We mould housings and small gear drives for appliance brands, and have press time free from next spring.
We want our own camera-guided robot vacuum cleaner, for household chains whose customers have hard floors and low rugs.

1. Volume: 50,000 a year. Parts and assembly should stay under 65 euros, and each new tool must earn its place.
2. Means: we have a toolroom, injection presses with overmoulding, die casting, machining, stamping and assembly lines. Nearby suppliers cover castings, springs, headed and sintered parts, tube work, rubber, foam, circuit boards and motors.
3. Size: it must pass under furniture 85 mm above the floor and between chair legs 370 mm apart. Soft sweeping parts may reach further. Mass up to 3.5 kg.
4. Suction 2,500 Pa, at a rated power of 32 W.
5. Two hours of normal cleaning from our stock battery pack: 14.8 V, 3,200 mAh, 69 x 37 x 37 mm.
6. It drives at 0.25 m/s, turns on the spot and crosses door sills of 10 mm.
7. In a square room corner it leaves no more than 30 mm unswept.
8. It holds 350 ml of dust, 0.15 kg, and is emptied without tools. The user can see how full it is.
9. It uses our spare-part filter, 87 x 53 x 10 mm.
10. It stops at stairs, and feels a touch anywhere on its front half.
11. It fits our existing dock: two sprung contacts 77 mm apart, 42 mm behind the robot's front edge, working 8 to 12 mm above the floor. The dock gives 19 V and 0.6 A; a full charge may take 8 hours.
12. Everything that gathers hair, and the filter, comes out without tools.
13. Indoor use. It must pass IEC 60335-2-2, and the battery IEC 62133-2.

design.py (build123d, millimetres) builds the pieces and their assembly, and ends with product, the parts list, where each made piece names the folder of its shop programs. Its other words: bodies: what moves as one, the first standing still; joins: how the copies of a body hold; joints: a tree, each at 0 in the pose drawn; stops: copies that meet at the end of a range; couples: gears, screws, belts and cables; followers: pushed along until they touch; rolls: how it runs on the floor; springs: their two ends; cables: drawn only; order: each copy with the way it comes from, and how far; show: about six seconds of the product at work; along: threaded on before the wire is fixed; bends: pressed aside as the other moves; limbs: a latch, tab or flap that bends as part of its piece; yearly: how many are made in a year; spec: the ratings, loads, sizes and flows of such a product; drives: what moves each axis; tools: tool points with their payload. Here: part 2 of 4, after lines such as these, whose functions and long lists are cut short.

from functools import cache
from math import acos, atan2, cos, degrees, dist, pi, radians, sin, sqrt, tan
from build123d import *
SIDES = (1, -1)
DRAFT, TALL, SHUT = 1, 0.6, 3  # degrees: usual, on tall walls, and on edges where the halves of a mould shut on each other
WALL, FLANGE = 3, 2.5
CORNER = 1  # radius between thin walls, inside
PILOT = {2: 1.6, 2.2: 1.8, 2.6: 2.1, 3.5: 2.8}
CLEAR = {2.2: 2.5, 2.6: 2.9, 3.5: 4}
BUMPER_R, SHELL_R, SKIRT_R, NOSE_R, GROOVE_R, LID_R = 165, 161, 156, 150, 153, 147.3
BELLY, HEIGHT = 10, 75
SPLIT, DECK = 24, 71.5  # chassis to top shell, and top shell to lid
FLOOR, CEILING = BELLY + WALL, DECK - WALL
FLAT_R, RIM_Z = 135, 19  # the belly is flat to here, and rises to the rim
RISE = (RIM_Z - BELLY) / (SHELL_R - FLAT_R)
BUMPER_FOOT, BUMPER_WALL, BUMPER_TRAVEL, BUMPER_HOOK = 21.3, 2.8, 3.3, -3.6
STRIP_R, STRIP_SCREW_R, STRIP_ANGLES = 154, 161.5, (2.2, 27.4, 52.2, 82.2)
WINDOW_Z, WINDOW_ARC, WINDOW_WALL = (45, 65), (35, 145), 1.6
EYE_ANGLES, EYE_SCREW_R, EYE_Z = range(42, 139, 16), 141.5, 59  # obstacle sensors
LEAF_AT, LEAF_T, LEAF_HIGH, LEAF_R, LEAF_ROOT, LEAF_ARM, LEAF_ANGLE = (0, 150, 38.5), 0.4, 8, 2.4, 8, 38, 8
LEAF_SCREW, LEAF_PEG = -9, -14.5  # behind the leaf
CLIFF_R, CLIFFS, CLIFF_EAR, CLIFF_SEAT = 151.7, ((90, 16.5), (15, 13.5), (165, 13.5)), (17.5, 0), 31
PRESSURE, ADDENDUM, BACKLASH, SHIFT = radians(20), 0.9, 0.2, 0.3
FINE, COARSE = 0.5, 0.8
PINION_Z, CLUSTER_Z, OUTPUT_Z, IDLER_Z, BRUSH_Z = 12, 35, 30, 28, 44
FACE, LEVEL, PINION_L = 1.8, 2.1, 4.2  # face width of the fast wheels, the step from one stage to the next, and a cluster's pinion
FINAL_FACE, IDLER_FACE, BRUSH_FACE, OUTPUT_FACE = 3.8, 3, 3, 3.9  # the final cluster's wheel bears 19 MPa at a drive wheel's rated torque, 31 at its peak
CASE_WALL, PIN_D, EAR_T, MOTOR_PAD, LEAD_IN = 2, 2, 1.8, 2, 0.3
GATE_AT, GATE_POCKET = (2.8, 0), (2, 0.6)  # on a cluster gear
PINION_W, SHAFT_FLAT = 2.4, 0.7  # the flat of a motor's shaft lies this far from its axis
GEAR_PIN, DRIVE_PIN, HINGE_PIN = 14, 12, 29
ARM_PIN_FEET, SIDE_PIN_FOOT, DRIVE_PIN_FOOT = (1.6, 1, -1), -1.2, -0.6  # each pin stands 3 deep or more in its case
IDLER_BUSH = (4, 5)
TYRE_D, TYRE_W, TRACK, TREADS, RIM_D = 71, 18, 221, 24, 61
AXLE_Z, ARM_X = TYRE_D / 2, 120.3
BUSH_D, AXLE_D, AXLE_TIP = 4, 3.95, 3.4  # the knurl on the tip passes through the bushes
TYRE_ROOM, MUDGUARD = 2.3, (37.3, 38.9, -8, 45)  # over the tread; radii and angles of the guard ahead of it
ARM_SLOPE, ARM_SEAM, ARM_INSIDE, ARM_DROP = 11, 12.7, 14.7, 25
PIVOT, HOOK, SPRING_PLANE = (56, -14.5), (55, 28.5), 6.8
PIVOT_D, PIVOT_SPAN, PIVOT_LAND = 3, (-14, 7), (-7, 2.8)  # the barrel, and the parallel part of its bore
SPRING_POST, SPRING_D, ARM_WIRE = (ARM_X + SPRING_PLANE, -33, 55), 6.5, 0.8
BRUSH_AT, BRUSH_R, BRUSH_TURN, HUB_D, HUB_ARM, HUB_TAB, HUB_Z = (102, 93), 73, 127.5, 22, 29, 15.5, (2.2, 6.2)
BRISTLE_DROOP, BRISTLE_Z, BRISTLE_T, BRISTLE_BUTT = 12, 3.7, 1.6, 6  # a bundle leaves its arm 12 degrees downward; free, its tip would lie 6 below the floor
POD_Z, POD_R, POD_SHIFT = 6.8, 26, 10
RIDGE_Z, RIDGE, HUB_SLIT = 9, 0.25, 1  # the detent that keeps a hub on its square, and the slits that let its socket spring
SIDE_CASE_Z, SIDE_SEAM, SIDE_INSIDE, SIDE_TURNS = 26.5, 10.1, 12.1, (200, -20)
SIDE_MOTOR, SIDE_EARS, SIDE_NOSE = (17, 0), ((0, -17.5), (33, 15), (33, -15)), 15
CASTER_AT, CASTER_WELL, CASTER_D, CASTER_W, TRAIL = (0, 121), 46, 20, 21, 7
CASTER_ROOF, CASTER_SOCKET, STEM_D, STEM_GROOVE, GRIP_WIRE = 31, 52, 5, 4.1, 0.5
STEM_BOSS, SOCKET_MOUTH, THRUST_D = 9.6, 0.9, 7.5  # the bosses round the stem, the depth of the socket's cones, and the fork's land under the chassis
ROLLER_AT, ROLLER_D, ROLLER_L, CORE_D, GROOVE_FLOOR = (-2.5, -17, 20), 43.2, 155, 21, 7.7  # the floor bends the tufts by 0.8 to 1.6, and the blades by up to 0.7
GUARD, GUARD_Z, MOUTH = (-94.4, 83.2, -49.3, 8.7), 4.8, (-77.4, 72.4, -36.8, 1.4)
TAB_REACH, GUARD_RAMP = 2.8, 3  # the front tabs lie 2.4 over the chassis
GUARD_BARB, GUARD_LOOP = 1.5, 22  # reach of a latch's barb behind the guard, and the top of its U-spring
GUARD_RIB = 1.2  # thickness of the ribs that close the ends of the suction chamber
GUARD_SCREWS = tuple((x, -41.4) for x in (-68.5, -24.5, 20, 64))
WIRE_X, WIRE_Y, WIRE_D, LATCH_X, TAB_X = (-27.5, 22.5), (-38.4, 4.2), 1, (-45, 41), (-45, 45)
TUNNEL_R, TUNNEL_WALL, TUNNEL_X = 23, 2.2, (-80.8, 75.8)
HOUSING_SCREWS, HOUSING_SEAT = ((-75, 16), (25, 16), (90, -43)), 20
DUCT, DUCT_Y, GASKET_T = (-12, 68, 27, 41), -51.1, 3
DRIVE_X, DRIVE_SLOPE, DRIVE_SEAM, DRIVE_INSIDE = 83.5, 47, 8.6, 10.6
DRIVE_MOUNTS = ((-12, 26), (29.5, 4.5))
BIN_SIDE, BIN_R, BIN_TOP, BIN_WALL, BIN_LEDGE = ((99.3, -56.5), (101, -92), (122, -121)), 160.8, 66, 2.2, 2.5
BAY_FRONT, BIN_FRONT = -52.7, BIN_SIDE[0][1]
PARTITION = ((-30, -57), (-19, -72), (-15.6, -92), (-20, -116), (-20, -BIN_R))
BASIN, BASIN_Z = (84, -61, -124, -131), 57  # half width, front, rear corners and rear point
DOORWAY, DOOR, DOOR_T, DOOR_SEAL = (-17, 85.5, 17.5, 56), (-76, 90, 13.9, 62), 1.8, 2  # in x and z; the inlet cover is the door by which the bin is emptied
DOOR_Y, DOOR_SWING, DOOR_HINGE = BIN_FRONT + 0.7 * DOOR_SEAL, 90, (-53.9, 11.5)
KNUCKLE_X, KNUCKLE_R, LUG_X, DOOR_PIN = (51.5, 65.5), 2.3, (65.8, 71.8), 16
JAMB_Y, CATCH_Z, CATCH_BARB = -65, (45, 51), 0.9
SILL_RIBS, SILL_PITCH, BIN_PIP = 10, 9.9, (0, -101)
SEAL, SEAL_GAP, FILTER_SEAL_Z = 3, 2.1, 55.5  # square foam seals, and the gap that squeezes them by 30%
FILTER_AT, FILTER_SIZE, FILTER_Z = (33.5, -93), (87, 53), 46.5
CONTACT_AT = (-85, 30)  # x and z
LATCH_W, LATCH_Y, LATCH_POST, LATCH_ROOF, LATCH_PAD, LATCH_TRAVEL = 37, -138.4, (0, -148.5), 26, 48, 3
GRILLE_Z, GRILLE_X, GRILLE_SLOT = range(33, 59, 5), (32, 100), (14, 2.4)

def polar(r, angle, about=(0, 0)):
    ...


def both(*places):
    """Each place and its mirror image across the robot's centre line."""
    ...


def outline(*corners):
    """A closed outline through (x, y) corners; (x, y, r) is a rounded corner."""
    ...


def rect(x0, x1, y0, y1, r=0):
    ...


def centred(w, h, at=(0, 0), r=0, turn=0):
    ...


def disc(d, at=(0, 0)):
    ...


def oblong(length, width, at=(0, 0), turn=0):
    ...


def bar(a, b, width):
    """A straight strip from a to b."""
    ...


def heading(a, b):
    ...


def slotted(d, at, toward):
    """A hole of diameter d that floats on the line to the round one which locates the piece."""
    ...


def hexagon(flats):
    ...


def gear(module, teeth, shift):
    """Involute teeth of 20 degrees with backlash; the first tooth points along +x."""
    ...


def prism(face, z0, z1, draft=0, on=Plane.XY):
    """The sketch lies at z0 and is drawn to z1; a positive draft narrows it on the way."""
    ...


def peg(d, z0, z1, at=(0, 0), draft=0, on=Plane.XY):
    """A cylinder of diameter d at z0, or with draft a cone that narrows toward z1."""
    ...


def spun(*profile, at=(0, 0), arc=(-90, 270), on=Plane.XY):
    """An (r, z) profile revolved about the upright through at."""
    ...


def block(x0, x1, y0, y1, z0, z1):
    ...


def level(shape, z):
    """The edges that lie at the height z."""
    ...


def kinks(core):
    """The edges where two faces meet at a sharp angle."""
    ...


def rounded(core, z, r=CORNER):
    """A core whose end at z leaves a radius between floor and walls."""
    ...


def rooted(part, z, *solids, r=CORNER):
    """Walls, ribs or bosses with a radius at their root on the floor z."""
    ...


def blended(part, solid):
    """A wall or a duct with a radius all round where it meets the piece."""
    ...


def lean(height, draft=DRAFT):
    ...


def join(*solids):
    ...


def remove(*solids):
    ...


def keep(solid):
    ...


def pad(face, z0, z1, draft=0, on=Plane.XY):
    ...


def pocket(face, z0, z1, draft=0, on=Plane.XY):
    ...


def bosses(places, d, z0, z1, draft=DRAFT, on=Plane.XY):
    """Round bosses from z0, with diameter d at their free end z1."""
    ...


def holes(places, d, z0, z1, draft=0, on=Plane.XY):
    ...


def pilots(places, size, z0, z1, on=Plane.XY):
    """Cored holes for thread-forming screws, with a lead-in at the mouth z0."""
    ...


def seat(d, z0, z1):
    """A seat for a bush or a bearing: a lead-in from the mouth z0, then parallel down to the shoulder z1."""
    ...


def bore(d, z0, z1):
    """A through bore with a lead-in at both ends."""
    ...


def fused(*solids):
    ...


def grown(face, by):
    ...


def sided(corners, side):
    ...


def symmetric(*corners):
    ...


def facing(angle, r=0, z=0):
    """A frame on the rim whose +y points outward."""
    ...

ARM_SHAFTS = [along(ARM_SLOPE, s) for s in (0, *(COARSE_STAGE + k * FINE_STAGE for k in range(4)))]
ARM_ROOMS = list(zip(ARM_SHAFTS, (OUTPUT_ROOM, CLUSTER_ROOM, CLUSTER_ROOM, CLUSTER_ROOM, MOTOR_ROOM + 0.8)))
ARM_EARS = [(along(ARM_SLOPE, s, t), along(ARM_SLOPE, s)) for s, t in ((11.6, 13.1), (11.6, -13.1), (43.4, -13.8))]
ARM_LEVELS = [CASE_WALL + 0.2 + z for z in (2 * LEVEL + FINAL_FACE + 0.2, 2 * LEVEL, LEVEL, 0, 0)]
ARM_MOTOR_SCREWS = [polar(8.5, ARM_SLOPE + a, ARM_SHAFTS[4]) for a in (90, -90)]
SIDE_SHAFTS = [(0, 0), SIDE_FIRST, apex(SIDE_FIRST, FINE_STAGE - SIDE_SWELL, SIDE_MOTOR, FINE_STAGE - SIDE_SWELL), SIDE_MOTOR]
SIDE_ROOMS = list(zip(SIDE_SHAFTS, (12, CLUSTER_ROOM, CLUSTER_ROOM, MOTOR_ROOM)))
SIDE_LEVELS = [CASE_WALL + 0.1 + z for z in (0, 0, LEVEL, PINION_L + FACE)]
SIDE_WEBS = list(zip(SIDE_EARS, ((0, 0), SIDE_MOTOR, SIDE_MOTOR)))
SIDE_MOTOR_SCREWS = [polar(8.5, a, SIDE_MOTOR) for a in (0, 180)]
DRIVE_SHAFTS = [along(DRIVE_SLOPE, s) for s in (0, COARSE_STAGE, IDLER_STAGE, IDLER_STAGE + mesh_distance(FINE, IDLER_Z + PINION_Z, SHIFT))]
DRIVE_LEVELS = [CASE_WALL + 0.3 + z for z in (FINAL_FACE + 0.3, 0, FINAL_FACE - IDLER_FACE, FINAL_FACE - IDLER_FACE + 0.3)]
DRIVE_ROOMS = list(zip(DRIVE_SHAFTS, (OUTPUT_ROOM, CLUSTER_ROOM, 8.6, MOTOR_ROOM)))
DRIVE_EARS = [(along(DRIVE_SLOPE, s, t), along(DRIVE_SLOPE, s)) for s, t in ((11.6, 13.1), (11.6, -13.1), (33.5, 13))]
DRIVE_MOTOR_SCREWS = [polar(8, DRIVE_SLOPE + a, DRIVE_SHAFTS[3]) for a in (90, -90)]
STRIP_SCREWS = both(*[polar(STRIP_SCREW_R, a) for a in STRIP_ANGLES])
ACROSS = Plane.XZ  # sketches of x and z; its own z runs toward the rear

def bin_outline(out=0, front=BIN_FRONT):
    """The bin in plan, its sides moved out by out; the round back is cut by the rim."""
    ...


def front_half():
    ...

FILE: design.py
def bumper_r(z):
    return BUMPER_R - lean(z - BUMPER_FOOT, TALL)


def window_sector(gap=0):
    """Its sides are the window's ends, which lean inward."""
    return prism(outline((0, 0), polar(350, WINDOW_ARC[0] - gap / 2), polar(350, WINDOW_ARC[1] + gap / 2)), WINDOW_Z[0] - 1, HEIGHT, SHUT)


def window_band(gap, out):
    z0, z1 = WINDOW_Z[0] - gap, WINDOW_Z[1] + gap
    band = spun((bumper_r(z0) - WINDOW_WALL, z0), (bumper_r(z0) + out, z0 - out / 5), (bumper_r(z1) + out, z1 + out / 5), (bumper_r(z1) - WINDOW_WALL, z1), arc=(0, 180))
    return band & window_sector(gap)


def eye_holes():
    return [prism(centred(12 * sin(radians(a)), 8, (polar(BUMPER_R - 2.5, a)[0], EYE_Z - 4)), -polar(BUMPER_R - 7, a)[1], -200, on=ACROSS) for a in EYE_ANGLES]


def bumper_room(inset):
    lip, inner = DECK + 0.2 + (BUMPER_WALL - inset) * 0.7, BUMPER_R - inset
    return spun((0, BUMPER_FOOT - 1), (inner, BUMPER_FOOT - 1), (bumper_r(lip) - inset, lip, 1), (0, lip))


def bumper_hooks():
    """The end walls, which catch behind the top shell's ribs."""
    return [prism(outline(*sided(((157.7, -60), (175, -60), (175, BUMPER_HOOK - 0.1), (157.7, BUMPER_HOOK - 0.1)), side)), BUMPER_FOOT - 2, HEIGHT, -TALL) for side in SIDES]


def make_bumper():
    top = DECK + 2.7
    with BuildPart() as part:
        join(spun((GROOVE_R + 0.3, BUMPER_FOOT), (BUMPER_R, BUMPER_FOOT), (bumper_r(top), top - 0.5, 2.5), (GROOVE_R + 0.3, top, 0.8), arc=(-10, 190)))
        keep(prism(front_half(), BUMPER_FOOT - 1, HEIGHT, TALL))
        columns = [prism(oblong(8, 4.4, polar(STRIP_SCREW_R + 1.8, heading((0, 0), at)), heading((0, 0), at)), BUMPER_FOOT - 2, HEIGHT, -0.5) for at in STRIP_SCREWS]
        remove(bumper_room(BUMPER_WALL).cut(*bumper_hooks(), *columns))
        remove(window_band(0.15, 0.5), *eye_holes())
        pilots(STRIP_SCREWS, 2.2, BUMPER_FOOT, BUMPER_FOOT + 9)
    return part.part


def make_bumper_window():
    with BuildPart() as part:
        join(window_band(0, 0))
    return part.part


def make_bumper_strip():
    foot = BUMPER_FOOT - WALL
    with BuildPart() as part:
        join(spun((STRIP_R, foot), (BUMPER_R - 0.8, foot), (BUMPER_R, foot + 0.8), (BUMPER_R, BUMPER_FOOT), (STRIP_R, BUMPER_FOOT), arc=(-10, 190)))
        keep(prism(front_half(), foot - 1, SPLIT))
        for (angle, _), (half, deep) in zip(CLIFFS, ((15.5, 160.8), (18.5, 159), (18.5, 159))):
            pocket(symmetric((half + 5, 148), (half, deep, 3)), foot - 1, SPLIT, on=facing(angle))
        for at in both(polar(POD_SHIFT, heading(BRUSH_AT, (0, 0)), BRUSH_AT)):
            holes([(at[0], at[1] + BUMPER_TRAVEL / 2)], 2 * POD_R + 6, foot - 1, SPLIT)
        holes(STRIP_SCREWS, 4.6, foot - 1, foot + 1.3)
        holes(STRIP_SCREWS, CLEAR[2.2], foot, SPLIT)
    return part.part


def make_bumper_leaf():
    """Two spring arms on a screwed foot, which press the bumper forward; the back of the root lies at y = 0."""
    t, r, low = LEAF_T, LEAF_R, LEAF_R + LEAF_T + 1
    knee = (LEAF_ROOT + t * tan(radians(LEAF_ANGLE / 2)), 0)
    tip = polar(LEAF_ARM + knee[0] - LEAF_ROOT, LEAF_ANGLE, knee)
    back, front = [(*knee, r + t), tip], [polar(t, LEAF_ANGLE + 90, tip), (LEAF_ROOT, t, r)]
    with BuildPart() as part:
        pad(outline(*back, *front, *sided(front[::-1], -1), *sided(back[::-1], -1)), low, low + LEAF_HIGH)
        pad(outline((t, low + 1), (0, low + 1), (0, t, r), (LEAF_PEG - 3, t), (LEAF_PEG - 3, 0), (t, 0, r + t)), -4, 4, on=Plane.YZ)
        holes([(0, LEAF_SCREW)], CLEAR[2.2], -1, 1)
        holes([(0, LEAF_PEG)], 2.1, -1, 1)
    return part.part


# ---------------------------------------------------------------- gears and gear cases


def make_motor_pinion():
    """Pressed on to the flat of its motor's shaft; a post of the gear case keeps it from walking off."""
    with BuildPart() as part:
        pad(gear(FINE, PINION_Z, SHIFT), 0, PINION_W)
        pocket((disc(PIN_D - 0.06) - rect(SHAFT_FLAT - 0.03, 2, -2, 2)).faces()[0], -1, 3)
        for z, way in ((0, 1), (PINION_W, -1)):
            remove(spun((0, z), (PIN_D / 2 + 0.2, z), (SHAFT_FLAT - 0.1, z + way * 0.4), (0, z + way * 0.4)))
    return part.part


def cluster_teeth(face, module):
    pad(gear(FINE, CLUSTER_Z, -SHIFT), 0, face)
    pad(gear(module, PINION_Z, SHIFT), face, face + PINION_L)


def make_cluster_gear():
    with BuildPart() as part:
        cluster_teeth(FACE, FINE)
        bore(PIN_D + 0.12, 0, FACE + PINION_L)
        holes([GATE_AT], GATE_POCKET[0], 0, GATE_POCKET[1], 10)  # keeps the gate's stub off the boss and the next wheel
    return part.part


FINAL_HUB, FINAL_CORE = FINAL_FACE + PINION_L - 1.6, 1.7


def make_final_cluster():
    """The wheel is cored from below, and the lid's boss reaches into the pinion."""
    with BuildPart() as part:
        cluster_teeth(FINAL_FACE, COARSE)
        remove(spun((3.2, 0), (6.5, 0), (6.4, FINAL_CORE), (3.3, FINAL_CORE)))
        holes([(0, 0)], 4.9, FINAL_HUB, FINAL_HUB + 2, -DRAFT)
        bore(PIN_D + 0.12, 0, FINAL_HUB)
    return part.part


def make_idler_gear():
    """Runs on a sintered bush, which is pressed into its hub."""
    d, length = IDLER_BUSH
    with BuildPart() as part:
        pad(gear(FINE, IDLER_Z, 0), 0, IDLER_FACE)
        bosses([(0, 0)], d + 3.4, 1, length)
        bore(d - 0.06, 0, length)
    return part.part


def output_teeth():
    """The coarse wheel, with its web thinned from the outer face."""
    pad(gear(COARSE, OUTPUT_Z, -SHIFT), 0, OUTPUT_FACE)
    remove(spun((6.2, 2), (9, 2), (9.1, 4), (6.1, 4)))


def make_axle_gear():
    with BuildPart() as part:
        output_teeth()
        pocket(hexagon(7.05), 1.9, 5)
        holes([(0, 0)], BUSH_D, -1, 3)
    return part.part


ROLLER_TIP = -DRIVE_LEVELS[0] - 14.3


def make_roller_gear():
    """Output gear with the journal for a 6801 bearing and the square that drives the roller; its tip tapers, so that the roller tilts off."""
    with BuildPart() as part:
        output_teeth()
        journal, root, tip = -DRIVE_LEVELS[0], -DRIVE_LEVELS[0] - 5.2, ROLLER_TIP
        pad(disc(13.6), 0, journal, DRAFT)
        pad(disc(12.04), journal, root)
        square = fused(prism(centred(9.6, 9.6), tip + 1.8, root, -DRAFT), prism(centred(9.6, 9.6), tip + 1.8, tip, 15))
        join(square & spun((0, root), (5.95, root), (5.85, tip + 1.8), (5.3, tip), (0, tip)))
        holes([(0, 0)], 7, 4, tip + 2, 2)
    return part.part


BRUSH_TIP = HUB_Z[0] + 2 - SIDE_CASE_Z  # the gate on it stays clear of the floor of the hub's socket


def ridges(z):
    """Across two faces of the driving square."""
    return prism(symmetric((1.9, z - 1), (1.98 + RIDGE, z), (1.9, z + 0.6)), -1.3, 1.3, on=ACROSS)


def make_brush_gear():
    """Output gear, shaft and driving square of a side brush; z = 0 is the underside of the gear case."""
    with BuildPart() as part:
        pad(gear(FINE, BRUSH_Z, -SHIFT), SIDE_LEVELS[0], SIDE_LEVELS[0] + BRUSH_FACE)
        join(spun((0, CASE_WALL + 1), (3.47, CASE_WALL + 1), (3.42, -0.8), (3.2, -1), (2.96, 4.1 - SIDE_NOSE), (2.96, -SIDE_NOSE - 0.3), (0, -SIDE_NOSE - 0.3)))  # 5.92 in a 6 mm bush; the neck has 0.2 of play in the case
        pad(centred(4, 4), -SIDE_NOSE, BRUSH_TIP, 0.5)
        join(ridges(RIDGE_Z - SIDE_CASE_Z))
        holes([(0, 0)], 3, CASE_WALL + 4, 1 - SIDE_NOSE, 0.5)
    return part.part


def case_walls(rooms, ears, seam, web=4.4):
    """A floor and a wall round each gear, the lap for the lid, and screw ears."""
    join(*[peg(2 * (r + CASE_WALL + 0.1), 0, seam, at, DRAFT) for at, r in rooms])
    join(*[peg(2 * r + 1.95, seam - 0.1, seam + 0.9, at, 3) for at, r in rooms])
    for at, toward in ears:
        join(peg(5.6, 0, seam, at, DRAFT), prism(bar(at, toward, web), 0, seam, TALL))


def case_rooms(rooms, seam, corner=0):
    remove(fused(*[spun((0, CASE_WALL), (r - lean(seam + 1 - CASE_WALL), CASE_WALL, corner), (r, seam + 1), (0, seam + 1), at=at) for at, r in rooms]))


def lid_walls(rooms, ears, seam, inside, screw, web=4.4):
    join(*[spun((0, seam), (r + CASE_WALL, seam), (r + CASE_WALL - 0.1, inside + CASE_WALL, 0.8), (0, inside + CASE_WALL), at=at) for at, r in rooms])
    for at, toward in ears:
        join(peg(5.3, seam, seam + EAR_T, at), prism(bar(at, toward, web), seam, seam + EAR_T))
    remove(fused(*[peg(2 * r, seam - 1, inside, at) for at, r in rooms]))
    remove(fused(*[peg(2 * r + 2.1, seam - 1, seam + 1, at) for at, r in rooms]))
    holes([at for at, _ in ears], CLEAR[screw], seam - 1, seam + EAR_T + 0.1)


def pin_seats(pins):
    """Bosses that space the gears, with the blind holes that grip their pins; pins: (place, the pin's foot, the boss's free end)."""
    r = PIN_D / 2 - 0.015
    for at, foot, end in pins:
        bosses([at], 4.2, 1, end)
        if foot < 1:
            bosses([at], 4.6, 1, min(foot - 1, -MOTOR_PAD))
        grip, mouth = foot + 2.8, end - LEAD_IN
        drafted = [(r, grip), (r + lean(mouth - grip, TALL), mouth)] if mouth > grip + 1 else [(r, mouth)]
        remove(spun((0, foot), (r, foot), *drafted, (r + LEAD_IN, end), (0, end), at=at))


def pin_caps(pins, inside):
    """The lid's bosses over the gears, with coned holes that find the pins' other ends; pins: (place, the pin's top, the boss's free end)."""
    r = PIN_D / 2 + 0.025
    for at, top, end in pins:
        bosses([at], 4.2, inside + 0.5, end)
        remove(spun((0, end), (r + 0.5, end), (r + lean(top - end - 0.6, TALL), end + 0.6), (r, top + 0.1), (0, top + 0.1), at=at))


def motor_pad(at, slope, width):
    """The motor stands off the case, which leaves depth for the nearest gear's pin."""
    pad(oblong(22.4, width, at, slope + 90), 0, -MOTOR_PAD)


# ---------------------------------------------------------------- drive wheels


def hook_lug():
    x, y = HOOK
    return outline((x - 6, y - 9), (x + 3.5, y - 9), (x + 3.5, y + 3.2, 3), (x - 3.5, y + 3.2, 3))


def arm_case():
    """Gear case and suspension arm in one."""
    motor, heel = ARM_SHAFTS[4], ARM_EARS[2][0]
    with BuildPart() as part:
        case_walls(ARM_ROOMS, ARM_EARS, ARM_SEAM)
        # leg, pivot barrel, switch finger, spring lug, motor cradle and mudguard
        front = (motor[0] + 8, motor[1] - 8)
        pad(outline(heel, PIVOT, front, motor), 0, CASE_WALL)
        join(prism(bar(heel, PIVOT, 2.2), 0, PIVOT_SPAN[1] - 0.5, DRAFT), prism(bar(front, PIVOT, 2.2), 0, PIVOT_SPAN[1] - 0.5, DRAFT))
        join(peg(8, 0, PIVOT_SPAN[1], PIVOT, TALL), peg(8, 0, PIVOT_SPAN[0], PIVOT, TALL),
             prism(rect(PIVOT[0] - 4.2, PIVOT[0] - 1.8, PIVOT[1], PIVOT[1] + 8), 0, -9, TALL),
             prism(hook_lug(), SPRING_PLANE - 1.3, SPRING_PLANE + 1.3, 2))
        join(spun((12.3, 0), (13.9, 0), (13.75, -9), (12.45, -9), at=motor) & prism(centred(16, 30, polar(7, ARM_SLOPE, motor), turn=ARM_SLOPE), 0, -9, DRAFT))
        motor_pad(motor, ARM_SLOPE, 10)
        (r0, r1), arc, reach = MUDGUARD[:2], MUDGUARD[2:], TRACK / 2 - TYRE_W / 2 - 0.5 - ARM_X
        join(spun((r0 - 7, 0), (r1 + 0.1, 0), (r1 + 0.1, CASE_WALL), (r0 - 7, CASE_WALL), arc=arc),
             spun((r0 - 0.1, 0), (r1 + 0.1, 0), (r1 - 0.1, reach), (r0 + 0.1, reach), arc=arc) & prism(outline((0, 0), *[polar(60, a) for a in arc]), 0, reach, TALL))
        rooted(part, 0, peg(11.4, 1, -8.6, draft=TALL))
        case_rooms(ARM_ROOMS, ARM_SEAM, 0.6)  # the first wheel runs too close for a larger radius
        rooted(part, CASE_WALL, peg(11, ARM_LEVELS[0], 1, draft=-DRAFT))
        pin_seats([(at, foot, z - 0.1) for at, foot, z in zip(ARM_SHAFTS[1:4], ARM_PIN_FEET, ARM_LEVELS[1:4])])
        for end in (-10, 12):
            holes([(0, 0)], 5, 0, end, -TALL)
        seat(6.95, -8.6, -4.6)
        seat(6.95, ARM_LEVELS[0], ARM_LEVELS[0] - 4)
        holes([motor], 6.6, -MOTOR_PAD, 3, -DRAFT)
        holes(ARM_MOTOR_SCREWS, 2.3, -MOTOR_PAD, 3, -DRAFT)
        holes([PIVOT], PIVOT_D + 0.06, *PIVOT_LAND)
        for start, end in zip(PIVOT_LAND, PIVOT_SPAN):
            holes([PIVOT], PIVOT_D + 0.06, start, end * 1.1, -0.5)
        holes([HOOK], 2.6, 0, 10)
        pilots([at for at, _ in ARM_EARS], 2.2, ARM_SEAM, 1.6)
    return part.part


def arm_lid():
    with BuildPart() as part:
        lid_walls(ARM_ROOMS, ARM_EARS, ARM_SEAM, ARM_INSIDE, 2.2)
        ends = [z + length + 0.1 for z, length in zip(ARM_LEVELS[1:4], (FINAL_HUB, FACE + PINION_L, FACE + PINION_L))]
        pin_caps(zip(ARM_SHAFTS[1:4], [foot + GEAR_PIN for foot in ARM_PIN_FEET], ends), ARM_INSIDE)
        bosses(ARM_SHAFTS[4:], 2.6, ARM_INSIDE + 0.5, CASE_WALL + PINION_W + 0.6)
    return part.part


def make_right_arm_case():
    return arm_case()


def make_left_arm_case():
    with BuildPart() as part:
        add(arm_case())
        mirror(about=Plane.XZ, mode=Mode.REPLACE)
    return part.part


def make_right_arm_lid():
    return arm_lid()


def make_left_arm_lid():
    with BuildPart() as part:
        add(arm_lid())
        mirror(about=Plane.XZ, mode=Mode.REPLACE)
    return part.part


AXLE_L, AXLE_STEP, AXLE_HEAD = 30, 20.9, (7, 2)


def make_hinge_pin():
    """Carries a wheel arm, or the caster's roller; the knurl at its lower end stays outside the bore that turns on it."""
    r = PIVOT_D / 2
    with BuildPart() as part:
        join(spun((0, 0), (r - 0.3, 0), (r, 0.3), (r, HINGE_PIN - 0.3), (r - 0.3, HINGE_PIN), (0, HINGE_PIN)))
    return part.part


def axle_shank():
    r, tip = AXLE_D / 2, AXLE_TIP / 2
    return (0, -AXLE_L), (tip - 0.4, -AXLE_L), (tip, 0.4 - AXLE_L), (tip, -AXLE_STEP - 0.5), (r, -AXLE_STEP), (r, 0)


def make_axle():
    """Hexagon head in the gear; the knurled tip is pressed to the floor of the wheel's bore, which leaves 0.4 of end float. z = 0 under the head."""
    with BuildPart() as part:
        pad(hexagon(AXLE_HEAD[0]), 0, AXLE_HEAD[1])
        join(spun(*axle_shank(), (0, 0)))
    return part.part


def wheel_rim():
    """The wheel's outside, with the ribs that drive the tyre."""
    half, r = TYRE_W / 2, RIM_D / 2
    drum = spun((0, -half), (r + 1.2, -half), (r + 1.2, 1 - half), (r + 0.1, 1 - half), (r - 0.1, half), (0, half))
    return fused(drum, *[prism(bar(polar(r - 1, a), polar(r + 0.9, a), 2), 0.5 - half, 0, TALL) for a in range(30, 360, 60)])


def make_wheel():
    """A dish that is closed toward the robot's middle; z = 0 is its middle plane."""
    half, r = TYRE_W / 2, RIM_D / 2
    with BuildPart() as part:
        join(wheel_rim())
        remove(spun((0, half), (r - 2.4, half), (r - 2.6, 2.5 - half, 1), (0, 2.5 - half)))
        bosses([(0, 0)], 8, 1 - half, 0.9)
        join(*[prism(bar((0, 0), polar(r - 1, a), 1.5), 1 - half, 0, DRAFT) for a in range(0, 360, 60)])
        floor, tip = ARM_X + ARM_LEVELS[0] + 2 - AXLE_L - TRACK / 2, AXLE_TIP / 2 - 0.025
        remove(spun((0, floor), (tip, floor), (tip, 0.4), (tip + 0.5, 0.9), (0, 0.9)))
    return part.part


def make_tyre():
    half, r, pitch = TYRE_W / 2, TYRE_D / 2, 360 / TREADS
    with BuildPart() as part:
        for side in SIDES:
            join(peg(TYRE_D, 0, side * half, draft=TALL))
        for side in SIDES:
            remove(*[prism(Rot(0, 0, pitch * (k + side / 4)) * outline((r - 2.4, -1.2), (r + 1, -1.9), (r + 1, 1.9), (r - 2.4, 1.2)), 0, side * (half + 1), -DRAFT) for k in range(TREADS)])
        remove(wheel_rim())
    return part.part


SPRING_ENDS = ((SPRING_POST[1], SPRING_POST[2] + 0.4), (HOOK[0], AXLE_Z + HOOK[1]))
SPRING_HOOKS = (5.4, 5.4)
SPRING_L = round(dist(*SPRING_ENDS) - sum(SPRING_HOOKS), 1)
LATCH_SPRING_L = LATCH_PAD - 2 - LATCH_ROOF - 2


def coil(outer, wire, length):
    with BuildPart() as part:
        Cylinder(outer / 2, length, align=(Align.CENTER, Align.CENTER, Align.MIN))
        Cylinder(outer / 2 - wire, length, align=(Align.CENTER, Align.CENTER, Align.MIN), mode=Mode.SUBTRACT)
    return part.part


def make_arm_spring():
    """One end loop hangs in the arm's lug, the other is clamped under the screw on its post; the loops are left out."""
    return coil(SPRING_D, ARM_WIRE, SPRING_L)


# ---------------------------------------------------------------- side brushes


def make_side_case():
    with BuildPart() as part:
        case_walls(SIDE_ROOMS, SIDE_WEBS, SIDE_SEAM, 2.6)
        join(peg(12.5, 0, -SIDE_NOSE, draft=TALL))
        case_rooms(SIDE_ROOMS, SIDE_SEAM)
        pin_seats([(SIDE_SHAFTS[k], SIDE_PIN_FOOT, SIDE_LEVELS[k] - 0.1) for k in (1, 2)])
        bosses([SIDE_MOTOR], 2.6, 1, SIDE_LEVELS[3] - 0.5)
        holes([(0, 0)], 7.1, 3, -1)
        holes([(0, 0)], 7.9, 5 - SIDE_NOSE - 1, -0.8, DRAFT)
        seat(8.92, -SIDE_NOSE, 4 - SIDE_NOSE)
        holes(SIDE_EARS, CLEAR[2.6] - 0.1, 0, SIDE_SEAM + 1, -DRAFT)
    return part.part


def make_side_lid():
    with BuildPart() as part:
        lid_walls(SIDE_ROOMS, SIDE_WEBS, SIDE_SEAM, SIDE_INSIDE, 2.6)
        pin_caps([(SIDE_SHAFTS[k], SIDE_PIN_FOOT + GEAR_PIN, SIDE_LEVELS[k] + FACE + PINION_L + 0.1) for k in (1, 2)], SIDE_INSIDE)
        join(spun((1.9, SIDE_INSIDE + 0.5), (3.6, SIDE_INSIDE + 0.5), (3.4, CASE_WALL + BRUSH_FACE + 0.3), (2.1, CASE_WALL + BRUSH_FACE + 0.3)))
        holes([SIDE_MOTOR], 6.6, SIDE_INSIDE - 1, SIDE_INSIDE + 3)
        holes(SIDE_MOTOR_SCREWS, 2.3, SIDE_INSIDE - 1, SIDE_INSIDE + 3)
    return part.part

def side_bristles(bent):
    """It is straight as bought; the floor bends it level."""
    half, slope, root = BRISTLE_T / 2, tan(radians(BRISTLE_DROOP)), HUB_ARM + 1
    line = [(HUB_ARM - BRISTLE_BUTT, BRISTLE_Z + BRISTLE_BUTT * slope)]
    if bent:
        knee = HUB_ARM + (BRISTLE_Z - half) / slope
        line += [(knee, half, 0.9 * (knee - root) / tan(radians(BRISTLE_DROOP / 2))), (BRUSH_R, half)]
    else:
        line += [(BRUSH_R, BRISTLE_Z - (BRUSH_R - HUB_ARM) * slope)]
    with BuildPart() as part:
        pad(outline(*[(x, z - half, *r) for x, z, *r in line], *[(x, z + half, *r) for x, z, *r in line[::-1]]), -5, 5, on=ACROSS)
        fan = outline((0, -2), (root, -2), (BRUSH_R + 1, -3.8), (BRUSH_R + 1, 3.8), (root, 2), (0, 2))
        fan -= [outline((root + 13, y * 0.55), (BRUSH_R + 2, y - 0.2), (BRUSH_R + 2, y + 0.2)) for y in (-2.4, -0.8, 0.8, 2.4)]
        keep(prism(fan.faces()[0], -10, 10))
    return part.part


def make_side_bristles():
    return side_bristles(True)


def make_brush_hub():
    """Each arm humps over the butt of its bundle, and aims it at the floor."""
    z0, z1 = HUB_Z
    r, butt = HUB_D / 2, HUB_ARM - BRISTLE_BUTT - 1
    arm_side = outline((r - 2, z0), (butt, z0), (HUB_ARM, z0 - 0.3), (HUB_ARM, z1 - 0.6), (butt, z1 + 0.5), (r + 2, z1), (r - 2, z1))
    with BuildPart() as part:
        join(peg(HUB_D, z0, z1))
        pad(outline((-9, -5), (-9, 5), (-HUB_TAB, 2.2), (-HUB_TAB, -2.2)), z0, z1)  # tab to pull it off by
        fillet(part.faces().sort_by(Axis.Z)[0].edges(), 0.8)
        join(*[Rot(0, 0, a) * prism(arm_side, -3.25, 3.25, on=ACROSS) for a in (0, 120, 240)])
        remove(spun((4.4, z0 + 2), (HUB_D / 2 - 1.8, z0 + 2), (HUB_D / 2 - 1.7, z1), (4.3, z1)))
        bosses([(0, 0)], 8.2, z0 + 1, SIDE_CASE_Z - SIDE_NOSE - 0.5)
        pocket(centred(3.82, 3.82), z0 + 1.4, SIDE_CASE_Z, -0.5)
        for turn in (0, 90):  # four sprung fingers, each round a corner of the square
            pocket(centred(HUB_SLIT, HUB_D / 2, turn=turn), z0 + 2, SIDE_CASE_Z, -0.5)
            remove(Rot(0, 0, turn) * ridges(RIDGE_Z))
        remove(*[Rot(0, 0, a) * make_side_bristles() for a in (0, 120, 240)])
    return part.part


# ---------------------------------------------------------------- caster


def caster_pocket(out):
    x, y0, y1 = CASTER_W / 2 + 0.7 + out, -TRAIL - CASTER_D / 2 - 0.9 - out, -TRAIL + CASTER_D / 2 + 0.9 + out
    roof = CASTER_D + 1 + out
    return rounded(prism(outline((-x, y0, 6.5 + out), (x, y0, 6.5 + out), (x, y1, 6.5 + out), (-x, y1, 6.5 + out)), 4, roof, TALL), roof)


def caster_bowl(inset):
    r, top = CASTER_WELL / 2 - 1.8 - inset, CASTER_ROOF - 4 + bool(inset)
    return spun((0, 5 + inset), (r - 0.3, 5 + inset, 12 - inset), (r, top), (0, top))


def make_caster_fork():
    with BuildPart() as part:
        join(caster_bowl(0))
        room = (caster_bowl(2) - caster_pocket(2)).solid()
        remove(room.fillet(CORNER, kinks(room) - room.edges().group_by(Axis.Z)[-1]))
        bosses([(0, 0)], STEM_BOSS, CASTER_D + 2, CASTER_ROOF - 0.55)
        bosses([(0, 0)], THRUST_D, CASTER_ROOF - 1, CASTER_ROOF - 0.05)
        remove(caster_pocket(0))
        holes([(0, 0)], STEM_D - 0.08, CASTER_ROOF, CASTER_D + 2.3)
        holes([(0, 0)], STEM_D - 0.08, CASTER_ROOF - 3.4, CASTER_ROOF, -1.5)
        holes([(-TRAIL, CASTER_D / 2)], PIVOT_D - 0.03, -30, 30, on=Plane.YZ)
    return part.part


def make_caster_roller():
    r, half = CASTER_D / 2, CASTER_W / 2
    with BuildPart() as part:
        with BuildSketch(Plane.XZ):
            with BuildLine():
                crown = ThreePointArc((r - 3.4, -half), (r, 0), (r - 3.4, half))
                Polyline(crown @ 1, (1.68, half), (1.56, 0), (1.68, -half), crown @ 0)
            make_face()
        revolve()
        for side in SIDES:  # cored from both ends
            remove(spun((3.3, side), (5.5, side), (5.6, side * (half + 0.1)), (3.1, side * (half + 0.1))))
    return part.part


STEM_L, STEM_TIP, GRIP_Z = CASTER_SOCKET - CASTER_D - 2, 2.4, CASTER_SOCKET + 0.5


def stem_profile():
    r = STEM_D / 2
    return (0, -STEM_L), (r - 0.4, -STEM_L), (r, 0.4 - STEM_L), (r, STEM_TIP - 0.9), (r - 0.5, STEM_TIP), (0, STEM_TIP)


def make_caster_stem():
    """Knurled in the fork; a grip ring in its groove lets the caster be prised out from below. z = 0 is the groove's upper flank."""
    with BuildPart() as part:
        join(spun(*stem_profile()))
        remove(peg(STEM_D + 1, 0, -GRIP_WIRE - 0.2) - peg(STEM_GROOVE, 1, -2))
    return part.part


# ---------------------------------------------------------------- roller, its housing, drive and guard


def tunnel(out):
    (_, y, z), r = ROLLER_AT, TUNNEL_R + out
    foot, slope = FLOOR - (not out), lean(z + r - FLOOR, TALL)
    arch = prism(outline((y - r - slope, foot), (y + r + slope, foot), (y + r, z + r, r - 4.5), (y - r, z + r, r - 4.5)), -100, 100, on=Plane.YZ)
    return arch & prism(rect(TUNNEL_X[0] - out - 0.2, TUNNEL_X[1] + out + 0.2, -60, 30), foot - 1, 60, TALL)


def duct(out, y0, y1):
    x0, x1, z0, z1 = DUCT
    return prism(rect(x0 - out, x1 + out, y0, y1), z0 - out, z1 + out, TALL)


def duct_core():
    return prism(grown(rect(*DUCT, 3), 0.2), -DUCT_Y + 20, -ROLLER_AT[1] + 8, TALL, ACROSS)


def housing_hollows():
    _, y, z = ROLLER_AT
    room, half = tunnel(0).solid(), 6.8 + lean(z + 8 - FLOOR, SHUT)
    notch = prism(outline((y - half, FLOOR - 1), (y + half, FLOOR - 1), (y + 6.8, z + 7, 6), (y - 6.8, z + 7, 6)), TUNNEL_X[1] - 2, TUNNEL_X[1] + 5, on=Plane.YZ)
    cap_room = prism(rect(TUNNEL_X[0] - 7, TUNNEL_X[0] + 2, y - 8.3, y + 8.3, CORNER / 2), FLOOR - 1, z + 8.1, TALL)
    return [room.fillet(CORNER, kinks(room) - level(room, FLOOR - 1)), rounded(cap_room, z + 8.1, CORNER / 3),
            notch & prism(rect(0, TUNNEL_X[1] + 4, -60, 30), FLOOR - 1, z + 8, SHUT),
            block(MOUTH[0], MOUTH[1], y - TUNNEL_R - 4, y - TUNNEL_R + 1, FLOOR - 1, 15.3),
            *[prism(rect(x - 5.8, x + 5.8, GUARD[3] - 5, GUARD[3] + TAB_REACH + 0.6), FLOOR - 1, FLOOR + 3.4, DRAFT) for x in TAB_X],  # room for the guard's tabs to swing
            *[prism(slotted(6.4, at, HOUSING_SCREWS[1]), FLOOR - 1, HOUSING_SEAT, DRAFT) for at in HOUSING_SCREWS]]  # the middle boss locates it, the outer two stand in slots


def drive_pilots():
    return [peg(PILOT[2.6], TUNNEL_X[1] - 4, 130, (ROLLER_AT[1] + u, ROLLER_AT[2] + v), on=Plane.YZ) for u, v in DRIVE_MOUNTS]


def make_roller_housing():
    _, y, z = ROLLER_AT
    end = TUNNEL_X[1] + TUNNEL_WALL + 0.3
    with BuildPart() as part:
        join(tunnel(TUNNEL_WALL))
        blended(part, duct(TUNNEL_WALL + 0.2, DUCT_Y + 1, y - 6))
        blended(part, duct(4.5, DUCT_Y - 0.1, DUCT_Y + 2.3))
        blended(part, prism(rect(TUNNEL_X[0] - 9.2, TUNNEL_X[0], y - 10.5, y + 10.5), FLOOR, z + 10.3, TALL))
        join(*[prism(rect(x - 7.8, x + 7.8, GUARD[3] - 2, GUARD[3] + TAB_REACH + 2.6), FLOOR, FLOOR + 5.4, DRAFT) for x in TAB_X])
        for u, v in DRIVE_MOUNTS:
            pad(rect(end - 5.7, end + 0.1, y + u - (4.5 if u < 0 else 9), y + u + 4.5), FLOOR, z + v + 4, TALL)
        for at, toward in zip(HOUSING_SCREWS, ((HOUSING_SCREWS[0][0], y), (HOUSING_SCREWS[1][0], y), (70, -33))):
            join(prism(slotted(10.4, at, HOUSING_SCREWS[1]), FLOOR, HOUSING_SEAT + 2, DRAFT), prism(bar(at, toward, 8), FLOOR, FLOOR + 2.4))
        for hollow in (*housing_hollows(), duct_core(), *drive_pilots()):
            remove(hollow)
        for at in HOUSING_SCREWS:
            pocket(slotted(CLEAR[2.6], at, HOUSING_SCREWS[1]), FLOOR, HOUSING_SEAT + 3)
    return part.part


DRIVE_STANDOFF = DRIVE_X - TUNNEL_X[1] - TUNNEL_WALL - 0.3


def make_drive_case():
    motor = DRIVE_SHAFTS[3]
    with BuildPart() as part:
        case_walls(DRIVE_ROOMS, DRIVE_EARS, DRIVE_SEAM)
        join(peg(24.6, 0, -5, draft=DRAFT))
        for at, toward in zip(DRIVE_MOUNTS, (DRIVE_SHAFTS[0], DRIVE_SHAFTS[1])):
            join(prism(bar(at, toward, 6.8), 0, CASE_WALL), peg(7, 0, CASE_WALL, at), peg(7, 0, -DRIVE_STANDOFF, at, DRAFT))
        motor_pad(motor, DRIVE_SLOPE, 13.6)
        pad(bar(motor, DRIVE_SHAFTS[2], 4), 0, -MOTOR_PAD)
        case_rooms(DRIVE_ROOMS, DRIVE_SEAM)
        pin_seats([(DRIVE_SHAFTS[k], DRIVE_PIN_FOOT, DRIVE_LEVELS[k] - 0.1) for k in (1, 2)])
        seat(20.96, -5, 0)  # for the 6801 bearing, which the housing's end wall traps
        holes([(0, 0)], 18.6, -1, 3)
        holes([motor], 10.1, -MOTOR_PAD, 3, -DRAFT)
        holes(DRIVE_MOTOR_SCREWS, 2.8, -MOTOR_PAD, 3, -DRAFT)
        holes(DRIVE_MOUNTS, CLEAR[2.6] - 0.1, 0, -8, -DRAFT)
        holes(DRIVE_MOUNTS, CLEAR[2.6], 0, 3)
        pilots([at for at, _ in DRIVE_EARS], 2.2, DRIVE_SEAM, -1)
    return part.part


def make_drive_lid():
    with BuildPart() as part:
        lid_walls(DRIVE_ROOMS, DRIVE_EARS, DRIVE_SEAM, DRIVE_INSIDE, 2.2)
        pin_caps([(DRIVE_SHAFTS[k], DRIVE_PIN_FOOT + DRIVE_PIN, DRIVE_LEVELS[k] + length + 0.1) for k, length in ((1, FINAL_HUB), (2, IDLER_BUSH[1]))], DRIVE_INSIDE)
        bosses(DRIVE_SHAFTS[3:], 2.6, DRIVE_INSIDE + 0.5, DRIVE_LEVELS[3] + PINION_W + 0.5)
        join(spun((1.9, DRIVE_INSIDE + 0.5), (3.35, DRIVE_INSIDE + 0.5), (3.3, DRIVE_INSIDE - 3), (2, DRIVE_INSIDE - 3)))
    return part.part


BLADE_V, BRISTLE_V, ROW_OFFSET, ROW_HALF, BLADE_T, STRIP_T = 4.5, 2.2, 4, ROLLER_L / 2 - 2, 1.5, 2


def chevron(width, depth, offset=0):
    """A V along x, with its point at -depth and its ends at +depth."""
    middle = ((-ROW_HALF, offset + depth), (0, offset - depth), (ROW_HALF, offset + depth))
    return outline(*[(x, y - width / 2) for x, y in middle], *[(x, y + width / 2) for x, y in middle[::-1]])


def core_rod(r, half=ROLLER_L):
    return peg(2 * r, -half, half, on=Plane.YZ)


def bristle_groove(offset, reach=CORE_D):
    """Lies on the core's +y side. The point of its V trails, as a blade's does, so that it sweeps toward the middle."""
    return prism(chevron(STRIP_T, -BRISTLE_V, offset), -1, -reach, on=ACROSS) - core_rod(GROOVE_FLOOR)


def core_bores():
    half = ROLLER_L / 2
    idle = fused(peg(12.96, -half - 20, 5 - half, on=Plane.YZ), peg(12.4, 4 - half, -1, draft=0.5, on=Plane.YZ))
    driven = peg(12.8, half + 20, 1, draft=0.5, on=Plane.YZ) & prism(centred(10.5, 10.5), half + 20, 0, 0.5, Plane.YZ)
    return idle, driven


def make_roller_core():
    with BuildPart() as part:
        join(core_rod(CORE_D / 2, ROLLER_L / 2))
        chamfer(part.edges().filter_by(GeomType.CIRCLE), 0.5)
        for turn in (0, 180):
            remove(Rot(turn, 0, 0) * prism(chevron(BLADE_T, BLADE_V), GROOVE_FLOOR, CORE_D),
                   *[Rot(turn, 0, 0) * bristle_groove(side * ROW_OFFSET) for side in SIDES])
        remove(*core_bores())  # a 686 bearing in one end, a square socket in the other
    return part.part


BLADE_SKEW = degrees(atan2(2 * BLADE_V, ROW_HALF))
BLADE_L, BLADE_HIGH, BLADE_NOTCH = 74.6, ROLLER_AT[2] - GROOVE_FLOOR, (23.2, 26.8, 6.4)


def blade_outline():
    """Half of a V; the notch lets the guard's wire pass."""
    a, b, z = BLADE_NOTCH
    return (0, 0), (BLADE_L, 0), (BLADE_L, BLADE_HIGH), (b, BLADE_HIGH), (b, z), (a, z), (a, BLADE_HIGH), (0, BLADE_HIGH)


def make_roller_blade():
    with BuildPart() as part:
        pad(outline(*blade_outline()), 0, BLADE_T)
    return part.part


def bristle_row(side):
    with BuildPart() as part:
        join(bristle_groove(side * ROW_OFFSET) & core_rod(CORE_D / 2 + 1.5))
        tufts = []
        for x in (way * 4.33 * (k + 0.65) for way in SIDES for k in range(17) if k != 5):
            z = side * ROW_OFFSET - BRISTLE_V * (2 * abs(x) / ROW_HALF - 1)
            root = Vector(x, sqrt((CORE_D / 2 + 0.7) ** 2 - z * z), z)
            way = Vector(0, *polar(1, degrees(atan2(z, root.Y)) * 1.5 + side * 18))
            out = root.dot(way)
            length = sqrt(out * out + (ROLLER_D / 2 - 0.8) ** 2 - root.Y ** 2 - z * z) - out
            tufts.append(Solid.make_cone(0.5, 2.1, length, Plane(root, x_dir=(1, 0, 0), z_dir=way)))
        join(*tufts)
    return part.part


def make_roller_cap():
    """Square block with the stub for the idle bearing; z = 0 is the face toward the roller."""
    with BuildPart() as part:
        pad(centred(16, 16, r=2), 0, -6.2, DRAFT)
        pocket(centred(12.2, 12.2, r=1), -6.3, -2, DRAFT)
        join(spun((0, -0.1), (4, -0.1), (4, 1.3), (3.02, 1.3), (3.02, 5.9), (2.6, 6.3), (0, 6.3)))
        holes([(0, 0)], 3, -3, 4.8, DRAFT)
    return part.part


GUARD_SEAT, GUARD_TOP = GUARD_Z + 3.2, FLOOR - 0.2


def guard_latch():
    """A U-spring with a thumb bar and a barb, in y and z."""
    y = GUARD[2]
    return outline((y + 4.9, GUARD_Z), (y + 4.75, GUARD_LOOP, 1.8), (y + 0.15, GUARD_LOOP, 1.8),
                   (y + 0.1, 16.2), (y - GUARD_BARB, FLOOR + 0.5), (y - GUARD_BARB, FLOOR + 0.05), (y, FLOOR + 0.05), (y - 0.1, GUARD_Z),
                   (y + 1.2, GUARD_Z), (y + 1.45, GUARD_LOOP - 1.3, 0.6), (y + 3.45, GUARD_LOOP - 1.3, 0.6), (y + 3.65, GUARD_SEAT), (y + 4.5, GUARD_Z))


def guard_reliefs():
    """The ramp that lifts the guard over the edge of a rug, and the seams beside its end skids."""
    y1 = GUARD[3]
    ramp = outline((y1 - GUARD_RAMP - 1, GUARD_Z - 1), (y1 + 1.5, GUARD_Z - 1), (y1 + 1, GUARD_Z + GUARD_RAMP + 1))
    return [prism(ramp, GUARD[0] - 20, GUARD[1] + 20, on=Plane.YZ), *[block(x - 0.5, x + 0.5, GUARD[2] - 1, y1, GUARD_Z - 1, GUARD_Z + 0.3) for x in (MOUTH[0] - 1, MOUTH[1] + 1)]]


def guard_ribs():
    """Stand under the foot of the housing's end walls, from the scraper's bar to the guard's front wall."""
    y, out, half = ROLLER_AT[1], TUNNEL_WALL / 2 + 0.2, GUARD_RIB / 2
    left, right, back, front = TUNNEL_X[0] - out, TUNNEL_X[1] + out, y - TUNNEL_R - out, GUARD[3] - 1
    aside, beyond = 9.4, left - 6.8  # the left one goes round the roller's cap
    round_cap = ((left, y - aside), (beyond, y - aside), (beyond, y + aside), (left, y + aside))
    runs = (((SCRAPER_X[0] - GUARD_RIB, back), (left, back), *round_cap, (left, front)), ((SCRAPER_X[1] + GUARD_RIB, back), (right, back), (right, front)))
    legs = [sorted(ends) for run in runs for ends in zip(run, run[1:])]
    return [prism(rect(x0 - half, x1 + half, y0 - half, y1 + half), GUARD_Z + 1.9, GUARD_TOP, TALL) for (x0, y0), (x1, y1) in legs]


def guard_frame():
    x0, x1, y0, y1 = GUARD
    with BuildPart() as part:
        pad(rect(*GUARD, 1.5), GUARD_Z, GUARD_TOP, TALL)
        remove(rounded(prism(rect(x0 + 1.9, x1 - 1.9, y0 + 1.9, y1 - 1.7, CORNER), GUARD_TOP + 0.1, GUARD_Z + 2, TALL), GUARD_Z + 2, CORNER / 2))
        pad(outline((y1 - 4.2, GUARD_Z + 1.5), (y1 - 1, GUARD_Z + 1.5), (y1 - 1, GUARD_Z + 4.7)), x0 + 1, x1 - 1, on=Plane.YZ)
        remove(*guard_reliefs())
        join(*[prism(centred(6, 2, (x, y0 + 0.65)), GUARD_Z, GUARD_TOP, TALL) for x in (x0 + 8, 0, x1 - 6)])  # pads that keep the tabs home
        pad(rect(MOUTH[0] - 2, MOUTH[1] + 2, y0 + 3.9, MOUTH[2]), GUARD_Z + 1, GUARD_SEAT)  # seat of the scraper
        pad(centred(3, 12, (TUNNEL_X[0] - 3.5, ROLLER_AT[1])), GUARD_Z + 1, ROLLER_AT[2] - 8.05, DRAFT)  # holds the roller's cap up
        bosses([(x, WIRE_Y[1]) for x in WIRE_X], 3.6, GUARD_Z + 1, GUARD_SEAT + 0.4)
        join(*[prism(centred(3.2, 3.6, (x, WIRE_Y[1] - 0.4)), GUARD_Z, GUARD_Z - 1, 10) for x in WIRE_X])  # pads under the wires' front ends
        pocket(rect(*MOUTH, 1), GUARD_Z - 1, GUARD_TOP, -TALL)
        pocket(rect(x1 - 6, x1 + 1, ROLLER_AT[1] - 11, ROLLER_AT[1] + 11), GUARD_Z + 2.2, FLOOR, -DRAFT)  # passes the drive's bearing
        join(*guard_ribs())
        for x in LATCH_X:
            pocket(rect(x - 12.7, x + 12.7, y0 - 1, y0 + 4.4), GUARD_Z - 1, FLOOR, -DRAFT)
            join(prism(guard_latch(), x - 9, x + 9, on=Plane.YZ) & prism(centred(16, 20, (x, y0)), GUARD_Z, 25, TALL))
        for x in TAB_X:
            pad(outline((y1 - 1.5, GUARD_TOP - 1), (y1 - 1.4, FLOOR + 2.2), (y1 + TAB_REACH - 1, FLOOR + 2.2), (y1 + TAB_REACH, FLOOR + 1.4),
                        (y1 + TAB_REACH, FLOOR + 0.05), (y1 - 0.1, FLOOR + 0.05), (y1 - 0.1, GUARD_TOP - 1)), x - 5, x + 5, on=Plane.YZ)
        holes(GUARD_SCREWS, 4.6, GUARD_Z - 1, GUARD_Z + 1.8)
        holes(GUARD_SCREWS, CLEAR[2.2], GUARD_Z, GUARD_TOP)
    return part.part


def make_roller_guard():
    with BuildPart() as part:
        add(guard_frame())
        remove(*[place * make_guard_wire() for place in WIRE_PLACES])
    return part.part


WIRE_BEND, WIRE_LEG = 1.2, 2.2
WIRE_PLACES = [Pos(x, WIRE_Y[0], GUARD_Z) for x in WIRE_X]


def make_guard_wire():
    span = WIRE_Y[1] - WIRE_Y[0]
    with BuildPart() as part:
        with BuildLine():
            FilletPolyline((0, 0, WIRE_LEG), (0, 0, 0), (0, span, 0), (0, span, WIRE_LEG), radius=WIRE_BEND)
        with BuildSketch(Plane.XY.offset(WIRE_LEG)):
            Circle(WIRE_D / 2)
        sweep()
    return part.part


SCRAPER_T, SCRAPER_X, SCRAPER_BACK = 1.2, (MOUTH[0] + 0.6, MOUTH[1] - 0.6), GUARD_SCREWS[0][1] - 2.7


def scraper_section():
    """The lip wipes the floor."""
    y, z, t = MOUTH[2], GUARD_SEAT, SCRAPER_T
    return (SCRAPER_BACK, z), (y + 0.2, z), (y + 3.1, 0), (y + 4, 0), (y + 0.8, z + t), (SCRAPER_BACK, z + t)


def make_scraper():
    with BuildPart() as part:
        pad(outline(*scraper_section()), *SCRAPER_X, on=Plane.YZ)
        holes(GUARD_SCREWS, CLEAR[2.2], GUARD_SEAT - 1, FLOOR)
        for x in WIRE_X:  # notches for the guard's wires
            pocket(centred(WIRE_D + 0.6, 4, (x, MOUTH[2] + 3)), -1, FLOOR)
    return part.part


def make_scraper_bar():
    z, y = GUARD_SEAT + SCRAPER_T, GUARD_SCREWS[0][1]
    with BuildPart() as part:
        pad(rect(*SCRAPER_X, y - 2.7, y + 2.7), z, z + 2)
        pad(rect(SCRAPER_X[0] + 0.2, SCRAPER_X[1] - 0.2, y + 0.6, y + 2.5), z + 1, 15.1, DRAFT)
        bosses(GUARD_SCREWS, 4.6, z + 1, 15.1)
        pilots(GUARD_SCREWS, 2.2, z, 16)
    return part.part


# ---------------------------------------------------------------- dustbin


def bin_drum(inset, top=BIN_TOP):
    """The bin's back and its floor, which follows the belly."""
    r = BIN_R - inset
    foot = r - lean(BIN_TOP - RIM_Z, TALL)
    return spun((0, BELLY + inset), (FLAT_R - inset * 0.2, BELLY + inset), (foot, BELLY + inset + RISE * (foot - FLAT_R), max(3 - inset, 1.5)), (r, BIN_TOP), (r, top + 0.1), (0, top + 0.1), arc=(185, 355))


@cache
def bin_body(inset):
    """The bin's outside, or with inset the room in it. Its sides step out, and slide on the chassis."""
    top = BIN_TOP + bool(inset)
    upper = prism(bin_outline(BIN_LEDGE - inset, BIN_FRONT - inset + (not inset)), top, BELLY - 1, TALL) & block(-150, 150, -180, BIN_FRONT, 0, HEIGHT)
    steps = block(-150, 150, -180, -40, 0, SPLIT + 0.05 + inset) - prism(bin_outline(-inset, -45), SPLIT + 3, -1, TALL)
    return (upper - steps) & bin_drum(inset, top + 1)


def grille_slots():
    """Staggered slots; the middle rows reach furthest."""
    (x0, x1), (length, high), slots = GRILLE_X, GRILLE_SLOT, []
    for row, z in enumerate(GRILLE_Z):
        short = (4, 1.5, 0, 0, 1.5, 4)[row]
        cuts = [x0 + short, *[x0 + (length + 3) * (k + 1 - row % 2 / 2) for k in range(3 + row % 2)], x1 - short]
        slots += [oblong(b - a - 2.4, high, ((a + b) / 2, z)) for a, b in zip(cuts, cuts[1:]) if b - a > 6]
    return slots


@cache
def grille_cores():
    """The left grille lets the blower's air out; the right one, which backs on the dust chamber, is blind."""
    inner, face = peg(2 * (BIN_R - BIN_WALL - 1), 0, HEIGHT), peg(2 * (BIN_R - 1.2), 0, HEIGHT)
    right = [prism(slot, 100, 175, on=ACROSS) for slot in grille_slots()]
    return [core - face for core in right] + [core.mirror(Plane.YZ) - inner for core in right]


def front_cores():
    """The doorway, and the window for the contact plate."""
    return [prism(rect(*DOORWAY, 3), -BIN_FRONT - 1, -JAMB_Y + 1.5, TALL, ACROSS), prism(centred(12.1, 5.1, CONTACT_AT), 30, -BIN_FRONT + BIN_WALL + 1, on=ACROSS)]


def knuckle_core(side):
    """The blind bore in which a door pin turns."""
    r, mouth, floor = PIN_D / 2 + 0.05, KNUCKLE_X[1], LUG_X[1] - DOOR_PIN - 0.3
    return spun(*[(radius, side * x) for radius, x in ((0, floor), (r, floor), (r + 0.1, mouth - LEAD_IN), (r + LEAD_IN, mouth), (0, mouth))], at=DOOR_HINGE, on=Plane.YZ)


def sill_pockets():
    """They core out the ramp up to the doorway's sill, and leave its ribs."""
    y, z = BIN_FRONT - 1.9, DOORWAY[2] - 2.9
    wedge = prism(outline((y, BELLY - 1), (y - 0.1, z), (y - 0.9, z), (y - 8.9, BELLY - 1)), -100, 100, on=Plane.YZ)
    return [wedge & prism(centred(SILL_PITCH - 1.2, 30, (DOORWAY[0] + 1.75 + SILL_PITCH * (k + 0.5), y)), BELLY - 1, z + 1, DRAFT) for k in range(SILL_RIBS)]


def latch_well():
    x, y = LATCH_W / 2 + 0.3, LATCH_POST[1]
    return rounded(prism(rect(-x, x, y - 8.3, y + 9.5, 1), 5, LATCH_ROOF, TALL), LATCH_ROOF, CORNER / 2)


def latch_pocket():
    x = LATCH_W / 2 + 0.3
    room = prism(rect(-x, x, -170, LATCH_Y + 0.3), LATCH_ROOF + 2, BIN_TOP + 1, -TALL)
    return room.fillet(CORNER / 2, room.edges() - level(room, BIN_TOP + 1))  # the latch runs too close for a larger radius


def basin_corners(out):
    half, front, rear, point = BASIN
    right = ((half + out, front + out, 5 + out), (half + out, rear - 0.9 * out, 6 + out))
    return (*right, (0, point - out), *sided(right[::-1], -1))


def basin(out, z0, z1):
    return prism(outline(*basin_corners(out)), z0, z1, DRAFT)


def box_corners(size, r, out):
    return [(sx * (size[0] / 2 + out), sy * (size[1] / 2 + out), r + out) for sx, sy in ((-1, -1), (1, -1), (1, 1), (-1, 1))]


def foam_frame(outer, inner, thick=SEAL):
    with BuildPart() as part:
        pad(outline(*outer), 0, thick)
        pocket(outline(*inner), -1, thick + 1)
    return part.part


DUCT_SIZE = (DUCT[1] - DUCT[0], DUCT[3] - DUCT[2])
GASKET_EDGES = [box_corners(DUCT_SIZE, 3, out) for out in (4, 0)]
INLET_SEAL_EDGES = [box_corners((DOORWAY[1] - DOORWAY[0], DOORWAY[3] - DOORWAY[2]), 3, 0.4 + out) for out in (SEAL, 0)]
FILTER_SEAL_EDGES = [box_corners(FILTER_SIZE, 1, out) for out in (SEAL_GAP, SEAL_GAP - SEAL)]  # glued into the bin top; the filter squeezes it
LID_SEAL_EDGES = [basin_corners(out - SEAL_GAP) for out in (SEAL, 0)]


def make_duct_gasket():
    return foam_frame(*GASKET_EDGES, GASKET_T)


def make_inlet_seal():
    return foam_frame(*INLET_SEAL_EDGES, DOOR_SEAL)


def make_filter_seal():
    return foam_frame(*FILTER_SEAL_EDGES)


def make_lid_seal():
    return foam_frame(*LID_SEAL_EDGES)


def bin_chambers():
    """The rooms for the dust and for the blower, either side of the partition, with their corners rounded."""
    x, top = LATCH_W / 2 + 2.6, BIN_TOP + 1
    with BuildLine(mode=Mode.PRIVATE) as middle:
        FilletPolyline(*PARTITION, radius=8)
    partition = prism(Face(middle.wire().offset_2d(1.2)), 5, top + 1, TALL)
    rooms = bin_body(BIN_WALL).cut(partition, prism(rect(PARTITION[-1][0] - 0.6, x, -170, LATCH_Y + 2.6), 5, top + 1, TALL)).solids()
    return [room.fillet(CORNER, kinks(room) - level(room, top) - level(room, SPLIT + 0.05 + BIN_WALL)) for room in rooms]
